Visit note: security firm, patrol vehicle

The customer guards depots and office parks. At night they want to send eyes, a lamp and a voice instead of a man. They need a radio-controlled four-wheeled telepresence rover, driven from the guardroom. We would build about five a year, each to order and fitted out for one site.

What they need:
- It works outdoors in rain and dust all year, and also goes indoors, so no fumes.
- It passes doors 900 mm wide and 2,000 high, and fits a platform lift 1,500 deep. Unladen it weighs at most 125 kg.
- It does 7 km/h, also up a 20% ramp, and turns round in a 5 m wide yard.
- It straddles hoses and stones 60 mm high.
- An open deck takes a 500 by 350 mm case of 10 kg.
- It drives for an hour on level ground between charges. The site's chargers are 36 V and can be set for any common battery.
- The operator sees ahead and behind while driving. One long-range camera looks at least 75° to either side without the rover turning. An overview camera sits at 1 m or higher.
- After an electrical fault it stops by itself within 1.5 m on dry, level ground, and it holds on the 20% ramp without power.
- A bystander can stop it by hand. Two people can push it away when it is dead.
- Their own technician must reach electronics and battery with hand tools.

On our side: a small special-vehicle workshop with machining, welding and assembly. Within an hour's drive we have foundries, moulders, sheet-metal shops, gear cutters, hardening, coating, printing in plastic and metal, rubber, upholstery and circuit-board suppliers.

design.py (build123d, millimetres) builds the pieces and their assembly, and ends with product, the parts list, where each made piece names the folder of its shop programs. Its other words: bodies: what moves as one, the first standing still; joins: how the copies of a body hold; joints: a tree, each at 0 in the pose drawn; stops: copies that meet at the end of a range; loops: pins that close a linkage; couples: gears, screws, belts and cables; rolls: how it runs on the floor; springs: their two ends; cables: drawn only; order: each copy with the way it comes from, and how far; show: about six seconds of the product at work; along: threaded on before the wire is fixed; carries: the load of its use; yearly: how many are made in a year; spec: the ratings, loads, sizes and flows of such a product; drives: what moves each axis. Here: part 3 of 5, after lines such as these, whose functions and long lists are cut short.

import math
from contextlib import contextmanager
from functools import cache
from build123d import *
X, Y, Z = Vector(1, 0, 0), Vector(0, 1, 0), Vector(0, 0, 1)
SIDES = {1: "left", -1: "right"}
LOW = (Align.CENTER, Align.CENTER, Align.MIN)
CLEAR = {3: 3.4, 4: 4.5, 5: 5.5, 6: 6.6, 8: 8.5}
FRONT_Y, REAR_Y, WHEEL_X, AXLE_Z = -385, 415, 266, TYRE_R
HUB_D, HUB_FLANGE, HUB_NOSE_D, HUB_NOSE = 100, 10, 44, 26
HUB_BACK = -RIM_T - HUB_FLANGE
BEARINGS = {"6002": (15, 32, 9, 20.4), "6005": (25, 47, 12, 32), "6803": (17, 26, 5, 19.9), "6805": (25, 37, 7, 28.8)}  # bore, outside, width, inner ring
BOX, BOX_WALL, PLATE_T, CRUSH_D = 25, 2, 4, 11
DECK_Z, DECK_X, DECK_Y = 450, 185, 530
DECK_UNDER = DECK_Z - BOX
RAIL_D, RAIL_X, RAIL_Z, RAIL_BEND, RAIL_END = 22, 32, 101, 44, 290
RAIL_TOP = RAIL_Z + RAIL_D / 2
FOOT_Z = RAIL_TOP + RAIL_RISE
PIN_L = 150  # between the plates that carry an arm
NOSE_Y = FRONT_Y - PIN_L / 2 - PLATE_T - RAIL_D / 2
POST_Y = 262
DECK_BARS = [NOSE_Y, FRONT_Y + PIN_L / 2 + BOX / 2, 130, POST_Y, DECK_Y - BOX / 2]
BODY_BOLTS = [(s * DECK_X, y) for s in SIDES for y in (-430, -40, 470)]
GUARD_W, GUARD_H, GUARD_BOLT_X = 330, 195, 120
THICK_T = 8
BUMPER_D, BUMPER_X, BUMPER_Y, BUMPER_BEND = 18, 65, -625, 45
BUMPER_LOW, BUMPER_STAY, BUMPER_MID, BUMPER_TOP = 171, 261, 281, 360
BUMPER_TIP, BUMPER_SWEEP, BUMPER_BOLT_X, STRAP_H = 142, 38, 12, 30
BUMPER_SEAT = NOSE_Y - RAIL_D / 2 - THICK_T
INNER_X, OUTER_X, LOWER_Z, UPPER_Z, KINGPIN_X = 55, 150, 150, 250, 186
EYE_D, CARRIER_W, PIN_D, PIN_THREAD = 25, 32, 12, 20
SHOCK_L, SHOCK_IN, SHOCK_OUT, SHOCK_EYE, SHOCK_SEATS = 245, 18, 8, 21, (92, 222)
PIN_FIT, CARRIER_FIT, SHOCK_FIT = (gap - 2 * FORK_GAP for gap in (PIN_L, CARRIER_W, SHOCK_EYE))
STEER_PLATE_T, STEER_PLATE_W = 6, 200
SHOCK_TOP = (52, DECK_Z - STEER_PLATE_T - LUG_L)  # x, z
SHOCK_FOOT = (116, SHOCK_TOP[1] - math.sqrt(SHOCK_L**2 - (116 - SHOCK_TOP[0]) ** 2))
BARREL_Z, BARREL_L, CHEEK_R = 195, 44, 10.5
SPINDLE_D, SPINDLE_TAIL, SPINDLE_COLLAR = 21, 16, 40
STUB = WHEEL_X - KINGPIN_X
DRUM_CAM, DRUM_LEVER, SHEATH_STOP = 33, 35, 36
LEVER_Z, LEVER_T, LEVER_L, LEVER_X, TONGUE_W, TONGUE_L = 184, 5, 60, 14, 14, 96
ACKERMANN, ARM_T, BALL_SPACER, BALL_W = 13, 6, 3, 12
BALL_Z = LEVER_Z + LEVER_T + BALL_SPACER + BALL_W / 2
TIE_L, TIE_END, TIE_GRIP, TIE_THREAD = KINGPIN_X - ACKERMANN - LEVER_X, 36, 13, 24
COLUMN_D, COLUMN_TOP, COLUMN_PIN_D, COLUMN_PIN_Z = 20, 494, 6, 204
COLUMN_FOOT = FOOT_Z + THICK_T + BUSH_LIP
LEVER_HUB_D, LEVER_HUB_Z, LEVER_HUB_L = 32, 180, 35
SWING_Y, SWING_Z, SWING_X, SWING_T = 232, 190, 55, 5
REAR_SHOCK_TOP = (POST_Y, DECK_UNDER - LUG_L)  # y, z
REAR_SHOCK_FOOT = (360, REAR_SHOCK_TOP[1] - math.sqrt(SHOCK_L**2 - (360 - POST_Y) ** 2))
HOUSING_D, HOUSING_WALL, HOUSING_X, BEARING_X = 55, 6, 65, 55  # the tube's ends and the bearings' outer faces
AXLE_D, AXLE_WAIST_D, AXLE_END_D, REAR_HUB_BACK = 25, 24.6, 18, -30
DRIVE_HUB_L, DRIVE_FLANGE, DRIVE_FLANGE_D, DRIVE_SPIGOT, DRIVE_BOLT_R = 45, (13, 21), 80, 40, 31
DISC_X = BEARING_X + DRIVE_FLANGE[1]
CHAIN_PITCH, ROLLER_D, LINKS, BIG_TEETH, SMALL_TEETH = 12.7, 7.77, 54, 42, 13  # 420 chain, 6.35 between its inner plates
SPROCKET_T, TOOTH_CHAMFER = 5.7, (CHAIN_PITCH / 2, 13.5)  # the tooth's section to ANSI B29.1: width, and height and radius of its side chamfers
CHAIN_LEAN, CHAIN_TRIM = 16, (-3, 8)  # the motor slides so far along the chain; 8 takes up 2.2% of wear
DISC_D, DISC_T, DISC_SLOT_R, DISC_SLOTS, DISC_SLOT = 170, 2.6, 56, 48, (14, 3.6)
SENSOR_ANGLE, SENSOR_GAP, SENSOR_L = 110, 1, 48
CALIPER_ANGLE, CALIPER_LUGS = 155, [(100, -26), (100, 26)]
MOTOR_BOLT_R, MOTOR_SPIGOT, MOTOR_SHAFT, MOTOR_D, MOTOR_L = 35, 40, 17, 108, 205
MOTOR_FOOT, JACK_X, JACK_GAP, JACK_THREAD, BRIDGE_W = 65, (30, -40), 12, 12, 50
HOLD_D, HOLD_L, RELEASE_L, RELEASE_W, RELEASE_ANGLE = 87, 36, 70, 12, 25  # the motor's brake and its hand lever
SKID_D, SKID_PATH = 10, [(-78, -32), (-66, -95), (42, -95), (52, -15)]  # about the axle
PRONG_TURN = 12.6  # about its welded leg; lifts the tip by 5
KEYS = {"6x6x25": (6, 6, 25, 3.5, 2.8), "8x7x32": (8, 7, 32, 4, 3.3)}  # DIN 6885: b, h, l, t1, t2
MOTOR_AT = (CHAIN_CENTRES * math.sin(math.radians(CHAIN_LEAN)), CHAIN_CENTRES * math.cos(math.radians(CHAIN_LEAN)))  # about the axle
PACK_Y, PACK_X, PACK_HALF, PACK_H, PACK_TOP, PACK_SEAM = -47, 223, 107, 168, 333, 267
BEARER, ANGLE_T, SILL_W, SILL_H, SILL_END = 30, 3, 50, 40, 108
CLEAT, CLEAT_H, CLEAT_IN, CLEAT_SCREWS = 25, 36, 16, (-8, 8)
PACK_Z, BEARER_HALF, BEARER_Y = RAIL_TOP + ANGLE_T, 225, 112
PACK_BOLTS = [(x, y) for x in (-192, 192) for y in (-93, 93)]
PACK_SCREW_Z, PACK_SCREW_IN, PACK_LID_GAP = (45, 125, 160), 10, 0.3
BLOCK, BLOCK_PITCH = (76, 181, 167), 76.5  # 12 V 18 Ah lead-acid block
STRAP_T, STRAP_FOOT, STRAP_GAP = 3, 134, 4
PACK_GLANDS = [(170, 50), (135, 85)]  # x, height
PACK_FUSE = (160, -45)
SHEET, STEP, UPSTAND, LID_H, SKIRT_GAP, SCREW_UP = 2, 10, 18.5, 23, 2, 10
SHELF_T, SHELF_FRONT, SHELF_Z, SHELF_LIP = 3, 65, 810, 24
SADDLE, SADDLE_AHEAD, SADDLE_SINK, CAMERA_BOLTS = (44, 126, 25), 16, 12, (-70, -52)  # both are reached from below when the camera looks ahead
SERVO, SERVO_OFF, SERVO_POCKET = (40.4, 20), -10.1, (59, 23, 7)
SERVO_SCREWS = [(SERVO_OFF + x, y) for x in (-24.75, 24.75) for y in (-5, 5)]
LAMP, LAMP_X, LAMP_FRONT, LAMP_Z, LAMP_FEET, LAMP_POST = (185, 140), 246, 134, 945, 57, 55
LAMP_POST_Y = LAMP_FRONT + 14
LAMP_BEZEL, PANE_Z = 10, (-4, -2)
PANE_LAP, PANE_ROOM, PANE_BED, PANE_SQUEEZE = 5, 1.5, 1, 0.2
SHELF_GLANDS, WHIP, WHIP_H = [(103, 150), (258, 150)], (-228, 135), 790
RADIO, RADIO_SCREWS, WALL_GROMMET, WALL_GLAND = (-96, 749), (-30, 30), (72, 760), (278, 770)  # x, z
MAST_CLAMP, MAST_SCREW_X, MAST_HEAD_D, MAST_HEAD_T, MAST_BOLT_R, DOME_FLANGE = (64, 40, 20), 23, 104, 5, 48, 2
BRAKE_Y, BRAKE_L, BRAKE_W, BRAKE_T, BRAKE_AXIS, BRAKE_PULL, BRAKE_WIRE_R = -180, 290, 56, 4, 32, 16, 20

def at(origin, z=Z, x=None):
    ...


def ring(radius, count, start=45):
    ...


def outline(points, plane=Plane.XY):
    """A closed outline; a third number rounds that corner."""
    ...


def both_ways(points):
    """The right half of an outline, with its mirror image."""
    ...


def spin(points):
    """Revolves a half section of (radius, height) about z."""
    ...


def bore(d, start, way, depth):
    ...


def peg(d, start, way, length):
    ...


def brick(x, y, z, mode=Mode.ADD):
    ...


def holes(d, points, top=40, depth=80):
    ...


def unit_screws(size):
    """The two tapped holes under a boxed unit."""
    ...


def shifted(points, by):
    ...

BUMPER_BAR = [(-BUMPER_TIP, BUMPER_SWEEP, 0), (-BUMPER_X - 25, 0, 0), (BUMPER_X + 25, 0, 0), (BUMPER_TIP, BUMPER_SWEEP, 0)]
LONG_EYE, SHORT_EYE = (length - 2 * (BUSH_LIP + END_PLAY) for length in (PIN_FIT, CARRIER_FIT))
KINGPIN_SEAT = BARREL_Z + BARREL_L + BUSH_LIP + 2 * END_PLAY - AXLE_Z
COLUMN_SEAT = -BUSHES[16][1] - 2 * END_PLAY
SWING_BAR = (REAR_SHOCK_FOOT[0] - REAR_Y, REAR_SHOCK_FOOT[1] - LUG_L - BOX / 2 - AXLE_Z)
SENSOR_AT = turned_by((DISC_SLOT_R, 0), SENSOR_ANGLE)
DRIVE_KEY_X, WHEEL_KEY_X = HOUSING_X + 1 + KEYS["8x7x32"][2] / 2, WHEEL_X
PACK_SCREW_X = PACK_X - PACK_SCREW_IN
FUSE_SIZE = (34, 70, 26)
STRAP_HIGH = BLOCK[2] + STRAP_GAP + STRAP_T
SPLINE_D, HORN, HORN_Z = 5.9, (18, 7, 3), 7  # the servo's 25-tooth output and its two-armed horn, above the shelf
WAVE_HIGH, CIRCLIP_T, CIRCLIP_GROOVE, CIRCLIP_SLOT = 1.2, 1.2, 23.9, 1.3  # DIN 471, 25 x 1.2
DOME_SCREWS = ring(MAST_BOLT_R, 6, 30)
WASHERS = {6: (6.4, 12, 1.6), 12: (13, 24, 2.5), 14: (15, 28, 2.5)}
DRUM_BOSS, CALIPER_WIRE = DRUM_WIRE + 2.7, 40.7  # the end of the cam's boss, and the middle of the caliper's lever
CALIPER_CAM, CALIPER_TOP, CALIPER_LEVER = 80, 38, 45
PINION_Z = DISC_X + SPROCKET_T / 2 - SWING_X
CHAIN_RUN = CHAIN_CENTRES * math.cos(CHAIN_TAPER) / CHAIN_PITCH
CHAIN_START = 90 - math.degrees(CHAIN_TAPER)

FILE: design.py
CAMERA, CAMERA_FRONT, CAMERA_BACK, CAMERA_LEAD_Z, CAMERA_SUPPLY_Z = (100, 118), -100, 62, 40, 20
CAMERA_COVER = (44, 26, 65)  # width, height, and the height of its middle
SHIELD_T, SHIELD_LOW, SHIELD_BACK, SHIELD_TIP = 4, 53, 38, -138


def camera_section(y, grow=0):
    with BuildSketch(Plane.XZ.offset(-y), mode=Mode.PRIVATE) as sketch:
        with Locations((0, CAMERA[1] / 2)):
            RectangleRounded(CAMERA[0] + 2 * grow, CAMERA[1] + 2 * grow, 36 + grow)
    return sketch.sketch


def make_zoom_camera():
    """Stands on z = 0 over the pan axis and looks along -y."""
    mid = CAMERA[1] / 2
    with BuildPart() as camera:
        extrude(camera_section(CAMERA_BACK), CAMERA_BACK - CAMERA_FRONT)
        fillet(camera.faces().sort_by(Axis.Y)[-1].edges(), 10)
        chamfer(camera.faces().sort_by(Axis.Y)[0].edges(), 3)
        for y in (CAMERA_FRONT + 16, CAMERA_BACK - 22):  # the seams of its end caps
            extrude(camera_section(y, 1) - camera_section(y, -1), 1.5, mode=Mode.SUBTRACT)
        for s in SIDES:  # and the seam along each side
            brick((s * (CAMERA[0] / 2 - 1), s * CAMERA[0]), (CAMERA_FRONT + 16, CAMERA_BACK - 22), (43, 44.5), Mode.SUBTRACT)
        bore(82, (0, CAMERA_FRONT, mid), Y, 6)
        for z in (CAMERA_LEAD_Z, CAMERA_SUPPLY_Z):
            peg(14, (0, CAMERA_BACK, z), Y, 8)
        with BuildSketch(Plane.XZ.offset(-CAMERA_BACK)):  # the cover over its keys, on two screws
            with Locations((0, CAMERA_COVER[2])):
                RectangleRounded(*CAMERA_COVER[:2], 5)
        extrude(amount=-2.5)
        for s in SIDES:
            peg(5, (s * (CAMERA_COVER[0] / 2 - 6), CAMERA_BACK, CAMERA_COVER[2]), Y, 4)
        holes(6, [(0, y) for y in CAMERA_BOLTS], 12, 12)
    return camera.part


def make_camera_window():
    with BuildPart() as window:
        spin([(0, 0), (41, 0), (41, 2), (23, 2), (23, 5), (19, 5), (19, 2), (0, 4)])
        with Locations([(x, y, 2) for x, y in ring(32, 14)]):
            Cylinder(3, 2, align=LOW)
    return window.part


def make_sun_shield():
    with BuildPart() as shield:
        extrude(camera_section(SHIELD_BACK, SHIELD_T) - camera_section(SHIELD_BACK), SHIELD_BACK - SHIELD_TIP)
        top = CAMERA[1] + 2 * SHIELD_T
        side = [(SHIELD_TIP + 20, SHIELD_LOW), (SHIELD_BACK, SHIELD_LOW), (SHIELD_BACK, top), (SHIELD_TIP, top), (SHIELD_TIP, top - 14)]
        extrude(outline(side, Plane.YZ), CAMERA[0], both=True, mode=Mode.INTERSECT)
    return shield.part


SERVO_EARS = -SHELF_T


def make_servo():
    """z = 0 is the shelf's top."""
    with BuildPart() as servo:
        with Locations((SERVO_OFF, 0, SERVO_EARS - 2.5 - 26.7)):
            Box(*SERVO, 36.7, align=LOW)
        with Locations((SERVO_OFF, 0, SERVO_EARS - 2.5)):
            Box(54.5, 18, 2.5, align=LOW)
        peg(13, (0, 0, SERVO_EARS + 7.5), Z, 1.6)
        holes(4.4, SERVO_SCREWS)
        bore(SPLINE_D + 0.05, (0, 0, 0), Z, 10)
    return servo.part


def make_servo_output():
    with BuildPart() as output:
        Cylinder(SPLINE_D / 2, HORN_Z, align=LOW)
        with BuildSketch(Plane.XY.offset(HORN_Z)):
            SlotOverall(*HORN[:2])
        extrude(amount=HORN[2])
    return output.part


PANE_GROOVE = (PANE_Z[0] - PANE_BED, PANE_Z[1] + PANE_BED)


def lamp_opening(under, z, mode=Mode.ADD):
    """A rectangle that reaches that far under the floodlight's bezel."""
    x, y = (size / 2 - LAMP_BEZEL + under for size in LAMP)
    brick((-x, x), (-y, y), z, mode)


def make_floodlight():
    """Looks along +z from z = 0."""
    w, h = LAMP
    with BuildPart() as lamp:
        with BuildSketch():
            RectangleRounded(w, h, 5)
        extrude(amount=-24)
        loft([outline(both_ways([(x, -y, 6), (x, y, 6)]), Plane.XY.offset(z)) for x, y, z in ((w / 2 - 5, h / 2 - 6, -24), (w / 2 - 26, 44, -88))])
        brick((-54, 54), (-17, 25), (-130, -80))
        for y in (-10, 0, 10, 20):
            brick((-w / 2 + 8, w / 2 - 8), (y - 1.5, y + 1.5), (-70, -24))
            for s in SIDES:
                brick((s * 53, s * 55), (y - 1, y + 1), (-124, -92), Mode.SUBTRACT)
        lamp_opening(0, (-12, 0), Mode.SUBTRACT)
        lamp_opening(PANE_LAP + PANE_ROOM, PANE_GROOVE, Mode.SUBTRACT)
        brick((-7, 7), (h / 2, h / 2 + 8), (-16, -2))
        peg(15, (0, h / 2 + 9, -14), Z, 10)
        for s in SIDES:
            foot = (s * LAMP_FEET, SHELF_Z + LAMP_POST - LAMP_Z, LAMP_FRONT - LAMP_POST_Y)
            peg(16, foot, Y, 12)
            bore(6, foot, Y, 15)
    return lamp.part


def make_lamp_leds():
    with BuildPart() as panel:
        lamp_opening(0, (-12, -9))
        with Locations((0, 0, -9)), GridLocations(14, 11.5, 11, 10):
            Cylinder(3.5, 4, align=LOW)
    return panel.part


def make_lamp_glass():
    with BuildPart() as pane:
        lamp_opening(PANE_LAP, PANE_Z)
    return pane.part


def make_lamp_seal():
    """A channel round the pane's edge, before it is squeezed."""
    with BuildPart() as seal:
        lamp_opening(PANE_LAP + PANE_ROOM, PANE_GROOVE)
        lamp_opening(PANE_LAP - PANE_SQUEEZE, (PANE_Z[0] + PANE_SQUEEZE, PANE_Z[1] - PANE_SQUEEZE), Mode.SUBTRACT)
        lamp_opening(0, PANE_GROOVE, Mode.SUBTRACT)
    return seal.part


def make_marker_lamp():
    with BuildPart() as lamp:
        spin([(0, -12), (4, -12), (4, 0), (11, 0), (11, 30), (9, 42), (5, 42), (5, 39), (0, 39)])
    return lamp.part


def stud(d):
    return [(0, -14), (d / 2, -14), (d / 2, 0)]


def make_whip_aerial():
    with BuildPart() as whip:
        spin(stud(16) + [(18, 0), (19, 26, 12), (10, 32), (10, 38), (14, 38), (14, 54), (10, 56), (12.5, 64), (12, 120), (8, 136), (8, 146), (5, 150),
                         (4.5, 196), (1.6, 204), (1.2, WHIP_H - 4), (0, WHIP_H - 4)])
        peg(11, (-17, 0, 46), X, 34)  # the swivel's screw
        for s in SIDES:
            brick((s * 15.5, s * 17), (-0.8, 0.8), (40, 52), Mode.SUBTRACT)
        with Locations((0, 0, WHIP_H - 4)):
            Sphere(4)  # guards the eyes
    return whip.part


def make_straight_aerial():
    with BuildPart() as aerial:
        spin(stud(6.35) + [(5, 0), (5, 30), (4.2, 32), (3.2, 112, 2), (0, 112)])
    return aerial.part


def make_bent_aerial():
    """Folded at its knuckle toward +y."""
    with BuildPart() as aerial:
        spin(stud(6.35) + [(5.5, 0), (5.5, 26, 2), (0, 26)])
        with Locations(at((0, 0, 19), Y)):
            Cone(4.6, 3.2, 116, align=LOW)
    return aerial.part


def make_gps_dome():
    with BuildPart() as dome:
        with BuildSketch(Plane.XZ):
            with BuildLine():
                Polyline((0, 86), *stud(16), (47, 0), (46, 26), (43.5, 28), (40, 50), (37.5, 51))
                ThreePointArc((37.5, 51), (25, 77), (0, 86))
            make_face()
        revolve(axis=Axis.Z)
        brick((40, 48), (-11, 11), (7, 24))  # the cover at its side
        brick((-6, 15), (-45, -33), (56, 58), Mode.SUBTRACT)  # the slit in its cap
    return dome.part


def make_dome_base():
    with BuildPart() as base:
        spin([(0, 0), (MAST_HEAD_D / 2, 0), (MAST_HEAD_D / 2 - 1, DOME_FLANGE), (44.5, DOME_FLANGE), (44, 10), (39, 16), (0, 16)])
        holes(CLEAR[3], DOME_SCREWS)
    return base.part


def make_dome_glass():
    with BuildPart() as glass:
        with Locations((0, 0, 17)):
            Sphere(38)
        split(bisect_by=Plane.XY.offset(16))
    return glass.part


def make_handheld_radio():
    """Its back on z = 0, its aerial toward +x."""
    with BuildPart() as radio:
        with BuildSketch():
            RectangleRounded(130, 56, 8)
        extrude(amount=32)
        fillet(radio.faces().sort_by(Axis.Z)[-1].edges(), 5)
        peg(15, (65, 8, 16), X, 16)
        with Locations(at((81, 8, 16), X)):
            Cone(6.5, 5, 118, align=LOW)
        peg(13, (65, -14, 16), X, 13)
        with Locations((0, 0, 32)), GridLocations(7, 1, 7, 1):
            Box(3, 36, 2, mode=Mode.SUBTRACT)
        extrude(outline([(-30.5, 4), (-24, 4), (-24, 28), (-10, 28), (-10, 34.5), (-30.5, 34.5, 6)], Plane.YZ.offset(-50)), 26, dir=X)  # the clip over its top edge
        holes(4, [(x, 0) for x in RADIO_SCREWS], 8, 8)
    return radio.part


# ---------------------------------------------------------------- units built to their data sheets
ROD_END_D = 8  # bore in the ball (H7)
ROD_END_TH = 8  # thread
ROD_END_B = 12  # ball width
ROD_END_C = 9  # eye width
ROD_END_HEAD = 22  # eye diameter
ROD_END_BALL = 15.88  # ball diameter
ROD_END_H = 36  # ball's centre to the end of the shank
ROD_END_TL = 16  # thread length
ROD_END_NECK = 12.5  # shank diameter
ROD_END_AF = 14  # hexagon across flats
ROD_END_HEX = 5  # hexagon length


def make_rod_end_body():
    with BuildPart() as body:
        with Locations(Location((0, 0, 0), (90, 0, 0))):
            Cylinder(ROD_END_HEAD / 2, ROD_END_C)
        fillet(body.edges().filter_by(GeomType.CIRCLE), ROD_END_C * 0.15)
        with Locations((0, 0, -ROD_END_H)):
            Cylinder(ROD_END_NECK / 2, ROD_END_H - ROD_END_BALL / 4 - ROD_END_HEAD / 4, align=(Align.CENTER, Align.CENTER, Align.MIN))
        with BuildSketch(Plane.XY.offset(-ROD_END_H)):
            RegularPolygon(ROD_END_AF / 2, 6, major_radius=False)
        extrude(amount=ROD_END_HEX)
        with Locations((0, 0, -ROD_END_H)):
            Cylinder(ROD_END_TH / 2, ROD_END_TL, align=(Align.CENTER, Align.CENTER, Align.MIN), mode=Mode.SUBTRACT)  # tapped
        with Locations(Location((0, ROD_END_C / 2, 0), (90, 0, 0)), Location((0, -ROD_END_C / 2, 0), (90, 0, 0))):
            Cylinder(ROD_END_BALL * 0.35 + ROD_END_HEAD * 0.15, ROD_END_C * 0.1, mode=Mode.SUBTRACT)  # the race lies a little below the eye's faces
        Sphere(ROD_END_BALL / 2 + 0.03, mode=Mode.SUBTRACT)
    return body.part


def make_rod_end_ball():
    with BuildPart() as ball:
        Sphere(ROD_END_BALL / 2)
        Box(ROD_END_BALL, ROD_END_B, ROD_END_BALL, mode=Mode.INTERSECT)
        with Locations(Location((0, 0, 0), (90, 0, 0))):
            Cylinder(ROD_END_D / 2, ROD_END_B, mode=Mode.SUBTRACT)
    return ball.part


WHEEL_KEY_B = 6  # width
WHEEL_KEY_H = 6  # height
WHEEL_KEY_L = 25  # length over the round ends
WHEEL_KEY_CHAMFER = 0.3  # chamfer of the long edges


def make_wheel_key_key():
    with BuildPart() as key:
        with BuildSketch():
            SlotOverall(WHEEL_KEY_L, WHEEL_KEY_B)
        extrude(amount=WHEEL_KEY_H)
        chamfer(key.faces().sort_by(Axis.Z)[0].edges() + key.faces().sort_by(Axis.Z)[-1].edges(), WHEEL_KEY_CHAMFER)
    return key.part


DRIVE_KEY_B = 8  # width
DRIVE_KEY_H = 7  # height
DRIVE_KEY_L = 32  # length over the round ends
DRIVE_KEY_CHAMFER = 0.3  # chamfer of the long edges


def make_drive_key_key():
    with BuildPart() as key:
        with BuildSketch():
            SlotOverall(DRIVE_KEY_L, DRIVE_KEY_B)
        extrude(amount=DRIVE_KEY_H)
        chamfer(key.faces().sort_by(Axis.Z)[0].edges() + key.faces().sort_by(Axis.Z)[-1].edges(), DRIVE_KEY_CHAMFER)
    return key.part


STEERING_D = 56  # gearbox diameter
STEERING_MOTOR = 52  # motor diameter
STEERING_GEAR = 61.5  # gearbox length, longer with each stage
STEERING_CAN = 92  # motor length behind it
STEERING_ENC = 0  # encoder's length behind the motor, without its plug; 0 without one
STEERING_SHAFT = 12  # shaft diameter
STEERING_FLAT = 11  # shaft thickness at the flat
STEERING_CUT = 25  # length of the flat
STEERING_E = 32  # shaft length from the front face
STEERING_BOSS = 32  # centring boss diameter
STEERING_BH = 4  # centring boss height
STEERING_PCD = 44  # bolt circle
STEERING_N = 4  # tapped holes
STEERING_MS = 5  # thread of the holes
STEERING_DEEP = 10  # depth of the holes


def make_steering_gearbox():
    with BuildPart() as box:
        with Locations((0, 0, -STEERING_GEAR / 2)):
            Cylinder(STEERING_D / 2, STEERING_GEAR)
        chamfer(box.edges(), 0.4)
        with BuildSketch(Plane.XY.offset(-STEERING_DEEP - 1), Plane.XY.offset(2 - STEERING_GEAR)):
            Circle(STEERING_D / 2)
            Circle(STEERING_D / 2 - 0.4, mode=Mode.SUBTRACT)
        extrude(amount=0.5, mode=Mode.SUBTRACT)  # joints of front cover, ring gear and motor flange
        with Locations((0, 0, STEERING_BH / 2)):
            Cylinder(STEERING_BOSS / 2, STEERING_BH)
        with PolarLocations(STEERING_PCD / 2, STEERING_N, 45):
            Cylinder(STEERING_MS / 2, 2 * STEERING_DEEP, mode=Mode.SUBTRACT)
        Cylinder(STEERING_SHAFT / 2 + 0.1, 2 * STEERING_DEEP, mode=Mode.SUBTRACT)
    return box.part


def make_steering_motor():
    end = -STEERING_GEAR - STEERING_CAN
    with BuildPart() as motor:
        with Locations((0, 0, end + STEERING_CAN / 2)):
            Cylinder(STEERING_MOTOR / 2, STEERING_CAN)
        fillet(motor.edges().group_by(Axis.Z)[0], STEERING_MOTOR * 0.03)
        with Locations((0, 0, end + STEERING_CAN * 0.45)):
            Cylinder(STEERING_MOTOR / 2 + 0.08, STEERING_CAN * 0.6)  # flux ring rolled round the can
        if STEERING_ENC:
            with Locations((0, 0, end - STEERING_ENC / 2)):
                Cylinder(STEERING_MOTOR * 0.45, STEERING_ENC)  # encoder under its cap
            with Locations((0, -STEERING_MOTOR * 0.2, end - STEERING_ENC - 2)):
                Box(15, 5, 5)  # six-way plug
            with Locations((0, -STEERING_MOTOR * 0.2, end - STEERING_ENC - 3)):
                Box(13, 3.6, 4, mode=Mode.SUBTRACT)
        else:
            with Locations((0, 0, end - 1)):
                Cylinder(STEERING_MOTOR * 0.16, 2)  # rear bearing
            with Locations((STEERING_MOTOR * 0.33, 0, end - 2.5), (-STEERING_MOTOR * 0.33, 0, end - 2.5)):
                Box(0.5, STEERING_MOTOR * 0.09, 7)  # terminals
    return motor.part


def make_steering_shaft():
    with BuildPart() as shaft:
        with Locations((0, 0, (STEERING_E - STEERING_DEEP) / 2)):
            Cylinder(STEERING_SHAFT / 2, STEERING_E + STEERING_DEEP)
        chamfer(shaft.edges().group_by(Axis.Z)[-1], 0.4)
        with Locations((STEERING_FLAT, 0, STEERING_E - STEERING_CUT / 2)):
            Box(STEERING_SHAFT, STEERING_SHAFT, STEERING_CUT, mode=Mode.SUBTRACT)  # the flat
    return shaft.part


STOP_D = 22  # threaded body in the hole
STOP_COLLAR = 29.5  # collar diameter
STOP_COLLAR_H = 11  # collar height
STOP_HEAD = 40  # mushroom head diameter
STOP_HEAD_H = 19  # head height
STOP_RISE = 39  # head's top above the panel, without a key
STOP_TRAVEL = 5  # travel to the latch

STOP_KEY_D = 0  # lock barrel in the head, 0 for twist release
STOP_PANEL = 2  # panel thickness that it is drawn for
STOP_MAX_PANEL = 5  # thickest panel
STOP_NUT = 29  # fixing ring diameter
STOP_NUT_H = 6  # fixing ring height
STOP_DEEP = 47  # depth behind the panel's front, without solder tabs
STOP_BLOCK_W = 10  # width of one contact block
STOP_BLOCK_L = 38  # length of the contact blocks
STOP_BLOCKS = 2  # contact blocks side by side
STOP_SCREW = 5.5  # head of a terminal screw, turned from behind (0: solder tabs)
STOP_TERM_W = 0  # solder tab's width (0: screw terminals)
STOP_TERM_T = 0  # solder tab's thickness
STOP_TERM_L = 0  # solder tab's length


def make_stop_body():
    with BuildPart() as body:
        Cylinder(STOP_COLLAR / 2, STOP_COLLAR_H, align=(Align.CENTER, Align.CENTER, Align.MIN))
        fillet(body.edges().group_by(Axis.Z)[-1], 1.2)
        Cylinder(STOP_D / 2, STOP_MAX_PANEL + STOP_NUT_H + 2, rotation=(180, 0, 0), align=(Align.CENTER, Align.CENTER, Align.MIN))
        with Locations((0, 0, STOP_COLLAR_H)):
            Cylinder(0.41 * STOP_D + 0.15, 2 * STOP_TRAVEL + 2, mode=Mode.SUBTRACT)  # the head's stem slides here
    return body.part


def make_stop_head():
    with BuildPart() as head:
        with Locations((0, 0, STOP_RISE - STOP_HEAD_H / 2)):
            Cylinder(STOP_HEAD / 2, STOP_HEAD_H)
        fillet(head.edges().group_by(Axis.Z)[-1], 0.5 * STOP_HEAD_H)
        fillet(head.edges().group_by(Axis.Z)[0], 1.5)
        with Locations((0, 0, STOP_COLLAR_H - 0.8)):
            Cylinder(0.41 * STOP_D, STOP_RISE - STOP_COLLAR_H - 2, align=(Align.CENTER, Align.CENTER, Align.MIN))
        if STOP_KEY_D:
            with Locations((0, 0, STOP_RISE - 1)):
                Cylinder(STOP_KEY_D / 2, 5, align=(Align.CENTER, Align.CENTER, Align.MIN))
            with Locations((0, 0, STOP_RISE + 4)):
                Box(2, 0.55 * STOP_KEY_D, 6, mode=Mode.SUBTRACT)  # keyway
        else:
            with BuildSketch(Plane.XY.offset(STOP_RISE)):  # arrows that show the way to turn
                for a in (0, 120, 240):
                    SlotArc(CenterArc((0, 0), 0.19 * STOP_HEAD, a, 60), 0.035 * STOP_HEAD)
                    with Locations(Location((0.19 * STOP_HEAD * math.cos(math.radians(a)), 0.19 * STOP_HEAD * math.sin(math.radians(a)), 0), (0, 0, a + 30))):
                        RegularPolygon(0.07 * STOP_HEAD, 3)
            extrude(amount=-0.7, mode=Mode.SUBTRACT)
    return head.part


def make_stop_nut():
    with BuildPart() as nut:
        with Locations((0, 0, -STOP_PANEL - STOP_NUT_H / 2)):
            Cylinder(STOP_NUT / 2, STOP_NUT_H)
            with PolarLocations(STOP_NUT / 2, 12):
                Cylinder(0.05 * STOP_NUT, STOP_NUT_H, mode=Mode.SUBTRACT)
            Cylinder(STOP_D / 2, STOP_NUT_H, mode=Mode.SUBTRACT)
    return nut.part


def make_stop_contacts():
    top = -STOP_MAX_PANEL - STOP_NUT_H - 2
    with BuildPart() as contacts:
        with Locations((0, 0, top - 3)):
            Box(STOP_COLLAR, STOP_COLLAR, 6)  # coupling on the body's end
        fillet(contacts.edges().filter_by(Axis.Z), 2)
        with Locations((0, 0, (top - 6 - STOP_DEEP) / 2)):
            with GridLocations(STOP_BLOCK_W, 0, STOP_BLOCKS, 1):
                Box(STOP_BLOCK_W - 0.3, STOP_BLOCK_L, STOP_DEEP + top - 6)
        if STOP_SCREW:
            with GridLocations(STOP_BLOCK_W, STOP_BLOCK_L, STOP_BLOCKS, 2):
                with Locations((0, 0, 8 - STOP_DEEP)):
                    Box(4.5, 12, 4.5, mode=Mode.SUBTRACT)  # the wire goes in at the block's end
            with GridLocations(STOP_BLOCK_W, STOP_BLOCK_L - 10, STOP_BLOCKS, 2):
                with Locations((0, 0, -STOP_DEEP)):
                    Cylinder(STOP_SCREW / 2 + 0.5, 6, mode=Mode.SUBTRACT)
                with Locations((0, 0, 2.2 - STOP_DEEP)):
                    Cylinder(STOP_SCREW / 2, 2.4)  # terminal screw, sunk
                with Locations((0, 0, 1 - STOP_DEEP)):
                    Box(STOP_SCREW, 1, 1.6, mode=Mode.SUBTRACT)
        else:
            with Locations((0, 0, -STOP_DEEP - STOP_TERM_L / 2)):
                with GridLocations(STOP_BLOCK_W, STOP_BLOCK_L - 1.6 * STOP_TERM_W, STOP_BLOCKS, 2):
                    Box(STOP_TERM_W, STOP_TERM_T, STOP_TERM_L)
    return contacts.part


SPRING_PIN_D = 6  # nominal diameter: that of the drilled hole
SPRING_PIN_L = 30  # length
SPRING_PIN_WALL = 1.2  # wall thickness
SPRING_PIN_CHAMFER = 1.3  # length of the tapered ends
SPRING_PIN_SLOT = 0.72  # slot width, fitted


def make_spring_pin_pin():
    with BuildPart() as pin:
        with Locations((0, 0, -SPRING_PIN_L / 2)):
            Cylinder(SPRING_PIN_D / 2, SPRING_PIN_L)
            chamfer(pin.edges().filter_by(GeomType.CIRCLE), SPRING_PIN_CHAMFER, 0.5 * SPRING_PIN_WALL)
            Cylinder(SPRING_PIN_D / 2 - SPRING_PIN_WALL, SPRING_PIN_L, mode=Mode.SUBTRACT)
        with Locations((0, -SPRING_PIN_D / 2, -SPRING_PIN_L / 2)):
            Box(SPRING_PIN_SLOT, SPRING_PIN_D, SPRING_PIN_L, mode=Mode.SUBTRACT)
    return pin.part


WAVE_D, WAVE_T = (25.3, 31), 0.4  # narrow, so that it bears on the inner ring alone


def make_wave_washer():
    wave, turns = (WAVE_HIGH - WAVE_T) / 2, [math.radians(10 * k) for k in range(36)]
    rims = [Edge.make_spline([(d / 2 * math.cos(a), d / 2 * math.sin(a), wave + wave * math.cos(3 * a)) for a in turns], periodic=True) for d in WAVE_D]
    with BuildPart() as washer_:
        extrude(Face.make_surface_from_curves(*rims), WAVE_T, dir=Z)
    return washer_.part


CIRCLIP_B, CIRCLIP_LUG, CIRCLIP_HOLE, CIRCLIP_GAP = 3, (4, 4.4), 2, 4.2  # width opposite the gap, lugs, plier holes, gap


def make_circlip():
    inner, (wide, high) = CIRCLIP_GROOVE / 2, CIRCLIP_LUG
    x = (CIRCLIP_GAP + wide) / 2
    with BuildPart() as clip:
        with BuildSketch():
            with Locations((0, 0.2 * CIRCLIP_B)):
                Circle(inner + 0.8 * CIRCLIP_B)
            with Locations((-x, -0.6 * inner), (x, -0.6 * inner)):
                Rectangle(wide, inner + high, align=(Align.CENTER, Align.MAX))
            Circle(inner + high, mode=Mode.INTERSECT)
            Circle(inner, mode=Mode.SUBTRACT)
            Rectangle(CIRCLIP_GAP, inner + 2 * high, align=(Align.CENTER, Align.MAX), mode=Mode.SUBTRACT)
        extrude(amount=CIRCLIP_T)
        holes(CIRCLIP_HOLE, [(s * x, -math.sqrt((inner + high - CIRCLIP_HOLE) ** 2 - x**2)) for s in SIDES])
    return clip.part


# ---------------------------------------------------------------- where each copy goes, in the order of assembly
PLACES, BODIES, JOINS, ORDER = {}, {"frame": []}, [], []
benches = [ORDER]


def copy_of(piece, place, body):
    PLACES.setdefault(piece, []).append(place)
    name = f"{piece}-{len(PLACES[piece])}"
    BODIES.setdefault(body, []).append(name)
    return name


def step(names, way, travel, **more):
    benches[-1].append({"put": names, **({"from": [round(v, 5) for v in way], "travel": travel} if way else {}), **more})


def axis_of(place):
    return Plane(place).z_dir


def put(piece, place, way=None, travel=40, body="frame", path=None, **joined):
    """One copy; joined names its joins, as weld=[copies]."""
    name = copy_of(piece, place, body)
    step([name], way, travel, **({"path": path} if path else {}))
    JOINS.extend([name, other, kind] for kind, others in joined.items() for other in others)
    return name


def drive_in(piece, places, travel=20, body="frame", **joined):
    """Fasteners that come along their own axes."""
    return [put(piece, place, axis_of(place), travel, body, **joined) for place in places]


def put_unit(parts, way=None, travel=40):
    """The (piece, place, body) parts of one bought unit."""
    names = [copy_of(*part) for part in parts]
    step(names, way, travel)
    return names


@contextmanager
def aside(name, way, travel=None, path=None):
    """What is put inside is built on the bench, and then fitted as one."""
    benches.append([])
    yield
    steps = benches.pop()
    benches[-1].append({"group": name, "steps": steps})
    step(["@" + name], way, travel, **({"path": path} if path else {}))


def spots(place, points, z=0, down=False):
    return [place * Pos(x, y, z) * Rot(180 * down, 0, 0) for x, y in points]


def through_bolt(bolt, place, grip, nut, body="frame", travel=45, nut_travel=12):
    drive_in(bolt, [place], travel, body)
    drive_in(nut, [place * Pos(0, 0, -grip) * Rot(180, 0, 0)], nut_travel, body)


def put_key(size, place, body):
    """The shaft's axis is z, and the keyway looks along x."""
    return put(f"Key {size}", place * at((0, 0, 0), X, Z), Plane(place).x_dir, 15, body)


def panel_part(piece, place, nut, thick=SHEET):
    name = put(piece, place, axis_of(place), 25)
    drive_in(nut, [place * Pos(0, 0, -thick) * Rot(180, 0, 0)], 22)
    return name


def put_bearing(size, place, way, inner_body, outer_body, seat, travel=20):
    inner, outer = put_unit([(f"Bearing {size} inner", place, inner_body), (f"Bearing {size} outer", place, outer_body)], way, travel)
    JOINS.append([outer, seat, "press"])
    return inner


def bush_eye(eye, middle, length, body):
    for turn in (0, 180):
        drive_in("Bush 12", [middle * Rot(turn, 0, 0) * Pos(0, 0, length / 2)], 15, body, press=[eye])


def across(x, y, z):
    """A plate that stands across the rover, from y forward."""
    return at((x, y, z), -Y, X)


def along(x, y, z):
    """A plate that stands along the rover, from x to the left."""
    return at((x, y, z), X, Y)


# Frame; the seams are MIG fillets, dressed flush at the crush tubes. Gauge bars space the plates of each fork while these are welded
box_z = DECK_Z - BOX / 2
first_rail = put("Deck rail", at((-DECK_X, 0, box_z), Y, Z))
deck_bars = [put("Deck bar", at((0, y, box_z), X, Z), Z, weld=[first_rail]) for y in DECK_BARS[:-1]]
deck_bars.append(put("Tail bar", at((0, DECK_BARS[-1], box_z), X, Y), Z, weld=[first_rail]))
second_rail = put("Deck rail", at((DECK_X, 0, box_z), Y, Z), X, weld=deck_bars)
for x, y in BODY_BOLTS:
    put("Crush tube", Pos(x, y, DECK_UNDER), Z, weld=[second_rail if x > 0 else first_rail])
for s in SIDES:
    put("Crush tube", across(s * GUARD_BOLT_X, DECK_Y, box_z), Y, weld=deck_bars[-1:])
steering_plate = put("Steering plate", Pos(0, FRONT_Y, DECK_Z - STEER_PLATE_T), Z, weld=deck_bars[:2])
LUG_SIDES = (SHOCK_EYE / 2, -SHOCK_EYE / 2 - PLATE_T)
for s in SIDES:
    for y in LUG_SIDES:
        put("Shock lug", at((s * SHOCK_TOP[0], FRONT_Y + y, SHOCK_TOP[1]), Y, X), -Z, weld=[steering_plate])
for x in LUG_SIDES:
    put("Shock lug", at((x, *REAR_SHOCK_TOP), X, -Y), -Z, weld=[deck_bars[3]])
posts = []
for s in SIDES:
    posts.append(put("Rear post", Pos(s * (PIN_L / 2 + PLATE_T + BOX / 2), POST_Y, (DECK_UNDER + RAIL_TOP + BOX) / 2), -Z, weld=[deck_bars[3]]))
    put("Swing lug", along(s * (PIN_L + PLATE_T) / 2 - PLATE_T / 2, SWING_Y, SWING_Z), -s * X, weld=posts[-1:])
rear_sill = put("Rear sill", at((0, POST_Y, RAIL_TOP + BOX / 2), X, Z), -Z, weld=posts)
rear_bulkhead = put("Rear bulkhead", across(0, FRONT_Y + PIN_L / 2 + PLATE_T, LOWER_Z), -Z, weld=[deck_bars[1]])
rails = [put("Lower rail", along(s * RAIL_X, NOSE_Y, RAIL_Z), -Z, weld=[deck_bars[0], rear_bulkhead, rear_sill]) for s in SIDES]
foot_plate = put("Foot plate", Pos(0, FRONT_Y, FOOT_Z), Z, weld=rails)
put("Front bulkhead", across(0, FRONT_Y - PIN_L / 2, LOWER_Z), Y, weld=rails)
for z in (BUMPER_LOW, BUMPER_STAY):
    put("Nose plate", across(0, NOSE_Y - RAIL_D / 2, z), -Y, weld=rails)
for s in SIDES:
    put("Tray bearer", at((0, PACK_Y - s * BEARER_Y, RAIL_TOP), s * X, s * Y), Z, weld=rails)

for s, rail, side_rail in zip(SIDES, rails, (second_rail, first_rail)):
    drive_in("Tube plug 22", [at((s * RAIL_X, RAIL_END, RAIL_Z), Y)], press=[rail])
    drive_in("Square plug", [at((s * DECK_X, k * DECK_Y, box_z), k * Y, X) for k in (-1, 1)], press=[side_rail])
    drive_in("Square plug", [at((s * (PIN_L / 2 + PLATE_T + BOX), POST_Y, RAIL_TOP + BOX / 2), s * X, Y)], press=[rear_sill])

# Steering column
put("Bush 16", Pos(0, FRONT_Y, FOOT_Z + THICK_T), Z, 20, press=[foot_plate])
put("Bush 20", Pos(0, FRONT_Y, DECK_Z), Z, 20, press=[steering_plate])
with aside("steering lever", None, path=[[0, -25, 0], [150, 0, 0]]):
    lever_hub = put("Lever hub", Pos(0, FRONT_Y, LEVER_HUB_Z), body="column")
    steering_lever = put("Steering lever", Pos(0, FRONT_Y, LEVER_Z), -Z, body="column", weld=[lever_hub])
column_place = Pos(0, FRONT_Y, COLUMN_FOOT)
column = put("Column", column_place, Z, 400, "column")
drive_in("Spring pin", [at((SPRING_PIN_L / 2, FRONT_Y, COLUMN_PIN_Z), X, Z)], 35, "column", press=[lever_hub, column])
for piece, z in (("Washer M12", COLUMN_SEAT), ("Lock nut M12", COLUMN_SEAT - WASHERS[12][2])):
    drive_in(piece, spots(column_place, [(0, 0)], z, True), 25, "column")


def put_shock(name, spring, foot, top, pin, way, travel):
    place = at(foot, top - foot, pin.cross(top - foot))
    return put_unit([(f"{spring} shock body", place, f"{name} shock"), (f"{spring} shock rod", place, f"{name} shock rod"),
                     (f"{spring} spring", place, f"{name} shock")], way, travel)


def shock_bolt(point, way, body):
    through_bolt("Hex bolt M8x40", at(point + way * (SHOCK_EYE / 2 + PLATE_T), way, Z), SHOCK_EYE + 2 * PLATE_T, "Lock nut M8", body)


SHOCKS = {}


def fit_shock(name, spring, foot, top, pin, foot_body, way, travel):
    with aside(f"{name} shock", way, travel):
        SHOCKS[name] = (put_shock(name, spring, foot, top, pin, None, 0), foot, top)
        for point, body in ((foot, foot_body), (top, "frame")):
            put("Shock sleeve", at(point - pin * (SHOCK_FIT / 2), pin), pin, 25, body)


def fit_arm(s, z, body, webs):
    pivot = Vector(s * INNER_X, FRONT_Y, z)
    outer = at((s * OUTER_X, FRONT_Y, z), Y, X)
    with aside(body, s * X, 130):
        eye = put("Long eye", at(pivot - Y * (LONG_EYE / 2), Y, X), body=body)
        plates = [put("Arm web", at(pivot - s * Y * y, -s * Y, s * X), s * X, body=body, weld=[eye]) for y in LUG_SIDES[: 2 * webs]]
        bow = put("Arm bow", at(pivot, Z, s * X), s * X, 90, body, weld=[eye, *plates])
        short = put("Short eye", outer * Pos(0, 0, -SHORT_EYE / 2), s * X, body=body, weld=[bow])
        bush_eye(eye, at(pivot, Y, X), LONG_EYE, body)
        bush_eye(short, outer, SHORT_EYE, body)
        put("Pivot pin", at(pivot - Y * (PIN_FIT / 2), Y), Y, 160)
        put("Pivot sleeve", outer * Pos(0, 0, -CARRIER_FIT / 2), Y, 40, f"{SIDES[s]} carrier")
    drive_in("Hex bolt M8x20", [at(pivot + k * Y * (PIN_L / 2 + PLATE_T), k * Y, Z) for k in (-1, 1)], 22)


# Front corners
SPINDLES, DRUM_BRAKES = {}, {}
for s, side in SIDES.items():
    lower, carrier, knuckle, wheel, tie = (f"{side} {part}" for part in ("lower arm", "carrier", "knuckle", "wheel", "tie rod"))
    foot, top = (Vector(s * x, FRONT_Y, z) for x, z in (SHOCK_FOOT, SHOCK_TOP))
    fit_arm(s, UPPER_Z, f"{side} upper arm", False)
    fit_shock(side, "Front", foot, top, Y, lower, (foot - top).normalized(), 260)
    shock_bolt(top, -Y, "frame")
    fit_arm(s, LOWER_Z, lower, True)
    shock_bolt(foot, -Y, lower)
    kingpin_axis = Pos(s * KINGPIN_X, FRONT_Y, 0)
    SPINDLES[s] = spindle_place = at((s * KINGPIN_X, FRONT_Y, AXLE_Z), s * X, -Y)
    with aside(carrier, s * X, 60):
        barrel = put("Carrier barrel", kingpin_axis * Pos(0, 0, BARREL_Z), body=carrier)
        for y in (CARRIER_W / 2, -CARRIER_W / 2 - PLATE_T):
            put("Carrier cheek", at((s * OUTER_X, FRONT_Y - s * y, LOWER_Z), -s * Y, s * X), -s * Y * (y / abs(y)), body=carrier, weld=[barrel])
        drive_in("Bush 16", spots(kingpin_axis, [(0, 0)], BARREL_Z, True) + spots(kingpin_axis, [(0, 0)], BARREL_Z + BARREL_L), 20, carrier, press=[barrel])
        with aside(knuckle, -Z, 100):
            kingpin = put("Kingpin", kingpin_axis * Pos(0, 0, AXLE_Z), body=knuckle)
            spindle = put("Spindle", spindle_place, s * X, body=knuckle, weld=[kingpin])
            put("Brake anchor", spindle_place * Pos(0, 0, SPINDLE_COLLAR - LEVER_T - 0.5), s * X, 100, knuckle, weld=[spindle])
            put("Steering arm", kingpin_axis * at((0, 0, LEVER_Z + LEVER_T - ARM_T * (s > 0)), s * Z, s * X), Z, 90, knuckle, weld=[kingpin])
        for piece, z in (("Washer M12", KINGPIN_SEAT), ("Lock nut M12", KINGPIN_SEAT + WASHERS[12][2])):
            drive_in(piece, [kingpin_axis * Pos(0, 0, AXLE_Z + z)], 25, knuckle)
    for z in (LOWER_Z, UPPER_Z):
        through_bolt("Hex bolt M8x50", at((s * OUTER_X, FRONT_Y - CARRIER_W / 2 - PLATE_T, z), -Y, Z), CARRIER_W + 2 * PLATE_T, "Lock nut M8", carrier, 55)
    balls = [(Vector(s * x, FRONT_Y + LEVER_L, BALL_Z), way, body) for x, way, body in ((LEVER_X, s * X, "column"), (LEVER_X + TIE_L, -s * X, knuckle))]
    for point, _, body in balls:
        put("Ball spacer", Pos(point - Z * (BALL_W / 2 + BALL_SPACER)), Z, 10, body)
    with aside(tie, None, path=[[0, 0, 4], [s * 220, 0, 0]]):
        put("Tie rod", at(balls[0][0] + s * X * (TIE_END - TIE_GRIP), s * X), body=tie)
        for point, way, body in balls:
            drive_in("Thin nut M8", [at(point + way * (TIE_END + 4), -way, Y)], 22, tie)
            eye = at(point, -way, Z.cross(-way))
            put_unit([("Rod end", eye, tie), ("Rod end ball", eye, body)], -way, 20)
    for point, _, body in balls:
        screw, plate, *travels = ("Cap screw M8x30", LEVER_T, 110, 12) if body == "column" else ("Cap screw M8x35", ARM_T, 37, 16)
        through_bolt(screw, Pos(point + Z * (BALL_W / 2)), BALL_W + BALL_SPACER + plate, "Lock nut M8", body, *travels)
    DRUM_BRAKES[s] = put_unit([(f"{side.title()} drum brake", spindle_place, knuckle), ("Drum lever", spindle_place * Pos(DRUM_CAM, 0, DRUM_BOSS - 0.2), f"{side} brake lever")], s * X, 130)
    hub_place = spindle_place * Pos(0, 0, STUB)
    with aside(f"{side} hub", s * X, 90):
        hub = put("Front hub", hub_place, body=wheel)
        put_bearing("6002", hub_place * Pos(0, 0, HUB_BACK), -s * X, knuckle, wheel, hub)
        put("Hub spacer", hub_place * Pos(0, 0, HUB_BACK + BEARINGS["6002"][2]), s * X, 35, knuckle)
        put_bearing("6002", hub_place * Pos(0, 0, HUB_NOSE - BEARINGS["6002"][2]), s * X, knuckle, wheel, hub)
    for piece, z in (("Washer M12", HUB_NOSE), ("Lock nut M12", HUB_NOSE + WASHERS[12][2])):
        drive_in(piece, [hub_place * Pos(0, 0, z)], 25, knuckle)

ARM, AXLE, SHAFT = "swing arm", "rear axle", "motor shaft"
swing_pivot, rear_foot, rear_top = along(0, SWING_Y, SWING_Z), Vector(0, *REAR_SHOCK_FOOT), Vector(0, *REAR_SHOCK_TOP)
chain_place = along(0, REAR_Y, AXLE_Z) * Rot(0, 0, 90 - CHAIN_LEAN)
axle_place = along(0, REAR_Y, AXLE_Z) * Rot(0, 0, (90 - CHAIN_LEAN + CHAIN_START) % (360 / BIG_TEETH))
AXLE_ENDS = {s: axle_place * Rot(90 - 90 * s, 0, 0) for s in SIDES}
motor_place = along(SWING_X, REAR_Y + MOTOR_AT[0], AXLE_Z + MOTOR_AT[1]) * Rot(0, 0, -CHAIN_LEAN)
shaft_place = motor_place * Rot(0, 0, 90 + CHAIN_START - (math.ceil(CHAIN_RUN) - CHAIN_RUN) * 360 / SMALL_TEETH)
bridge_place = motor_place * at((0, -MOTOR_FOOT - JACK_GAP - SWING_T, -SWING_X), Y, Z)
hold_place = at(motor_place.position - X * (MOTOR_L + HOLD_L), -X, Y)
sensor_place = along(SENSOR_GAP - DISC_X, REAR_Y + SENSOR_AT[0], AXLE_Z + SENSOR_AT[1])
caliper_place = at((-SWING_X - SWING_T, REAR_Y, AXLE_Z), -X, Y.rotate(Axis.X, CALIPER_ANGLE))
with aside(ARM, Y, 340):
    swing_eye = put("Long eye", swing_pivot * Pos(0, 0, -LONG_EYE / 2), body=ARM)
    plates = [put("Motor plate", along(SWING_X, REAR_Y, AXLE_Z), X, body=ARM, weld=[swing_eye])]
    swing_bar = put("Swing bar", at((0, REAR_Y + SWING_BAR[0], AXLE_Z + SWING_BAR[1]), X, Z), -Z, body=ARM, weld=plates)
    for x in LUG_SIDES:
        put("Shock lug", along(x, *REAR_SHOCK_FOOT), Z, body=ARM, weld=[swing_bar])
    bridge = put("Motor bridge", bridge_place, -X, body=ARM, weld=plates)
    plates.append(put("Brake plate", along(-SWING_X - SWING_T, REAR_Y, AXLE_Z), -X, body=ARM, weld=[swing_eye, swing_bar, bridge]))
    housing = put("Axle housing", chain_place, X, 140, ARM, weld=plates)
    for s, plate in zip(SIDES, plates):
        skid = put("Skid", along(s * (SWING_X + SWING_T + SKID_D / 2), REAR_Y, AXLE_Z), s * X, body=ARM, weld=[plate])
        put("Skid prong", at((s * (SWING_X + SWING_T - SKID_D / 2), REAR_Y, AXLE_Z + SKID_PATH[1][1]), s * Z, s * X) * Rot(0, s * PRONG_TURN, 0), -s * X, 20, ARM, weld=[skid])
    bush_eye(swing_eye, swing_pivot, LONG_EYE, ARM)
    seat = BEARING_X - BEARINGS["6005"][2]
    put_bearing("6005", AXLE_ENDS[1] * Pos(0, 0, seat), X, AXLE, ARM, housing, 30)
    put("Bearing spacer", axle_place * Pos(0, 0, -seat), -X, 115, AXLE)
    put_bearing("6005", AXLE_ENDS[-1] * Pos(0, 0, seat), -X, AXLE, ARM, housing, 30)
    put("Pivot pin", swing_pivot * Pos(0, 0, -PIN_FIT / 2), X, 160)
    fit_shock("rear", "Rear", rear_foot, rear_top, X, ARM, (rear_top - rear_foot).normalized(), 100)
    shock_bolt(rear_foot, X, ARM)
    # The motor's screws and jack nuts are tightened once the chain is on, from the left between the chain's runs and from behind;
    # the two upper screws, close outside the chain, take a ball-ended key
    *drive_motor, motor_brake, release_lever = put_unit([("Drive motor", motor_place, ARM), ("Drive shaft", shaft_place, SHAFT), ("Motor brake", hold_place, ARM),
                                                         ("Release lever", hold_place, "release lever")], -X, 60)
    for piece, x in (("Washer M6", 0), ("Cap screw M6x20", WASHERS[6][2])):
        drive_in(piece, spots(motor_place, ring(MOTOR_BOLT_R, 4), SWING_T + x), 25, ARM)
    for k, x in enumerate(JACK_X, 1):
        put("Thin nut M8", bridge_place * Pos(x, 0, SWING_T) * Rot(0, 0, 90), Plane(motor_place).x_dir, 40, ARM)
        with aside(f"jack bolt {k}", None, path=[[round(v, 3) for v in move] for move in (axis_of(bridge_place) * -29, Plane(motor_place).x_dir * 60)]):
            put("Hex bolt M8x40", bridge_place * at((x, 0, SWING_T + JACK_GAP + JACK_THREAD - 41), -Z), body=ARM)
            put("Thin nut M8", bridge_place * at((x, 0, 0), -Z), axis_of(bridge_place), 35, ARM)
    motor_sprocket = put("Motor sprocket", shaft_place * Pos(0, 0, PINION_Z), X, 30, SHAFT)
    drive_in("Set screw M6x6", [shaft_place * at((MOTOR_SHAFT / 2 + 2 + 6, 0, PINION_Z + 13), X)], 10, SHAFT)
    put("Speed sensor", sensor_place, -X, 55, ARM)
    drive_in("Thin nut M12x1", [at((x, REAR_Y + SENSOR_AT[0], AXLE_Z + SENSOR_AT[1]), way, Y) for x, way in ((-SWING_X, X), (-SWING_X - SWING_T, -X))], 35, ARM)
    put("Rear axle", axle_place, X, 400, AXLE)
    for s, end in AXLE_ENDS.items():
        put_key("8x7x32", end * Pos(AXLE_D / 2 - KEYS["8x7x32"][3], 0, DRIVE_KEY_X), AXLE)
        with aside(f"{SIDES[s]} drive hub", s * X, 270):
            put("Drive hub", end * Pos(0, 0, BEARING_X), body=AXLE)
            piece, thick, screw = ("Axle sprocket", SPROCKET_T, "Cap screw M6x14") if s > 0 else ("Brake disc", DISC_T, "Cap screw M6x10")
            put(piece, end * Pos(0, 0, DISC_X), s * X, body=AXLE)
            drive_in(screw, spots(end, ring(DRIVE_BOLT_R, 4), DISC_X + thick), 20, AXLE)
    # The chain is laid on and closed with its connecting link
    step([copy_of("Chain", chain_place * Pos(0, 0, DISC_X + SPROCKET_T / 2), ARM)], None, 0, in_place="wound")
    for s, end in AXLE_ENDS.items():
        put("Axle sleeve", end * Pos(0, 0, BEARING_X + DRIVE_HUB_L), s * X, 220, AXLE)
        put_key("6x6x25", end * Pos(AXLE_END_D / 2 - KEYS["6x6x25"][3], 0, WHEEL_KEY_X), AXLE)
        put("Rear hub", end * Pos(0, 0, WHEEL_X), s * X, 85, AXLE)
        for piece, z in (("Washer M14", HUB_NOSE), ("Lock nut M14", HUB_NOSE + WASHERS[14][2])):
            drive_in(piece, [end * Pos(0, 0, WHEEL_X + z)], 30, AXLE)
    caliper_lever_place = caliper_place * at((CALIPER_CAM, 0, CALIPER_TOP + 0.2), -Z, X)
    caliper = put_unit([("Caliper", caliper_place, ARM), ("Caliper lever", caliper_lever_place, "caliper lever")], Plane(caliper_place).x_dir, 40)
    for place in spots(caliper_place, CALIPER_LUGS, 6):
        through_bolt("Cap screw M6x20", place, 6 + SWING_T, "Lock nut M6", ARM, 25)
drive_in("Hex bolt M8x20", [at((s * (PIN_L / 2 + PLATE_T), SWING_Y, SWING_Z), s * X, Z) for s in SIDES], 22)
shock_bolt(rear_top, X, "frame")
guard_place = at((0, DECK_Y, box_z), Y, -X)
put("Rear guard", guard_place, Y)
for place in spots(guard_place, [(s * GUARD_BOLT_X, 0) for s in SIDES], SHEET):
    through_bolt("Hex bolt M6x35", place, SHEET + BOX, "Lock nut M6", travel=40)

# Battery case
pack = Pos(0, PACK_Y, PACK_Z)
pack_screws = lambda heights, y: [pack * at((s * PACK_SCREW_X, k * y, z), k * Y) for s in SIDES for k in (-1, 1) for z in heights]
with aside("battery case", None, path=[[0, 0, 5], [480, 0, 0]]):
    trough = put("Battery trough", pack)
    drive_in("Clinch nut M6", spots(pack, PACK_BOLTS, SHEET), press=[trough])
    drive_in("Clinch nut M5", spots(pack, [(s * STRAP_FOOT, 0) for s in SIDES], 0, True), press=[trough])
    for s in SIDES:
        put("Battery end", pack * at((s * PACK_X, 0, 0), -s * X, -s * Y), s * X)
    drive_in("Tapping screw", pack_screws(PACK_SCREW_Z[:2], PACK_HALF))
    put("Fuse holder", pack * Pos(*PACK_FUSE, SHEET), Z, 190)
    drive_in("Button screw M4x8", spots(pack, shifted(unit_screws(FUSE_SIZE), PACK_FUSE), 0, True))
    for x, z in PACK_GLANDS:
        panel_part("Gland M20", pack * at((x, PACK_HALF, z), Y, X), "Panel nut M20")
    for k in (-1, 1):
        put("Battery pad", pack * at((0, k * (PACK_HALF - SHEET), PACK_H / 2), -k * Y, X), -k * Y, glue=[trough])
    for k in (-1, 0, 1):
        put("Battery", pack * Pos(k * BLOCK_PITCH, 0, SHEET), Z, 190)
    with aside("battery strap", Z, 190):
        strap_place = pack * Pos(0, 0, SHEET + STRAP_HIGH) * Rot(0, 180, 0)
        strap = put("Battery strap", strap_place)
        put("Strap pad", strap_place * Pos(0, 0, STRAP_T), -Z, 190, glue=[strap])
    drive_in("Cap screw M5x8", spots(pack, [(s * STRAP_FOOT, 0) for s in SIDES], SHEET + STRAP_T), 190)
    put("Battery lid", Pos(0, PACK_Y, PACK_TOP) * Rot(0, 180, 0), Z, 45)
    drive_in("Tapping screw", pack_screws(PACK_SCREW_Z[2:], PACK_HALF + PACK_LID_GAP + SHEET))
for s, side in SIDES.items():
    put(f"{side.title()} sill", at((s * (BEARER_HALF + ANGLE_T), PACK_Y, RAIL_TOP - ANGLE_T), s * Y, -s * X), -Z, 50)
    cleat = at((s * (BEARER_HALF + 2 * ANGLE_T), SILL_END + ANGLE_T, RAIL_TOP - ANGLE_T + SILL_H - CLEAT_H / 2), -s * Z, -Y)
    put("Sill cleat", cleat, s * X)
    for z in CLEAT_SCREWS:
        through_bolt("Button screw M4x12", cleat * at((CLEAT_IN, 0, z), -Y), 2 * ANGLE_T, "Lock nut M4", travel=20)
drive_in("Hex bolt M6x12", spots(pack, PACK_BOLTS, -2 * ANGLE_T, True))

# Bumper
with aside("bumper", -Y, 60):
    uprights = [put("Bumper upright", along(-BUMPER_X, BUMPER_Y, BUMPER_LOW))]
    rung = put("Bumper rung", at((-BUMPER_X, BUMPER_Y, BUMPER_MID), Z, X), X, weld=uprights)
    uprights.append(put("Bumper upright", along(BUMPER_X, BUMPER_Y, BUMPER_LOW), X, weld=[rung]))
    top_bar = put("Bumper bar", Pos(0, BUMPER_Y, BUMPER_TOP), Z, weld=uprights)
    stays = [put("Bumper stay", at((x, BUMPER_Y, BUMPER_STAY), Z, Y), Y, weld=[upright]) for x, upright in zip((-BUMPER_X, BUMPER_X), uprights)]
    for z, tubes in ((BUMPER_LOW, uprights), (BUMPER_STAY, stays)):
        put("Bumper strap", across(0, BUMPER_SEAT, z), Y, weld=tubes)
    for tip, knee in (BUMPER_BAR[:2], BUMPER_BAR[:1:-1]):
        drive_in("Tube plug 18", [Pos(0, BUMPER_Y, BUMPER_TOP) * at(tip, Vector(tip) - Vector(knee))], press=[top_bar])
drive_in("Cap screw M8x12", [across(s * BUMPER_BOLT_X, BUMPER_SEAT - PLATE_T, z) for s in SIDES for z in (BUMPER_LOW, BUMPER_STAY)])


def wall_place(x, y, z, inward):
    return at((x, y, z), inward, Z.cross(inward))


UNDER_BEAM = [[0, 0, 80], [0, -80, 0]]


def unit_on(piece, place, size):
    put(piece, place * Pos(0, 0, SHEET), path=UNDER_BEAM)
    drive_in("Button screw M4x8", spots(place, unit_screws(size), 0, True))


def put_switch(name, head, place, nut, nut_place):
    put_unit([(f"{name} barrel", place, "frame"), (f"{name} {head}", place, "frame")], axis_of(place), 25)
    put(nut, place * nut_place, -axis_of(place), 22)
    put(f"{name} contacts", place, -axis_of(place), 20)


def side_screws(x, ys, z):
    return [at((s * x, y, z), s * X) for s in SIDES for y in ys]


# Body; its seams are TIG welds. All of them are made and the body is coated before anything is fitted to it
floor_place, brake_place = Pos(0, 0, DECK_Z), Pos(0, BRAKE_Y, DECK_Z) * Rot(0, 180, 0)
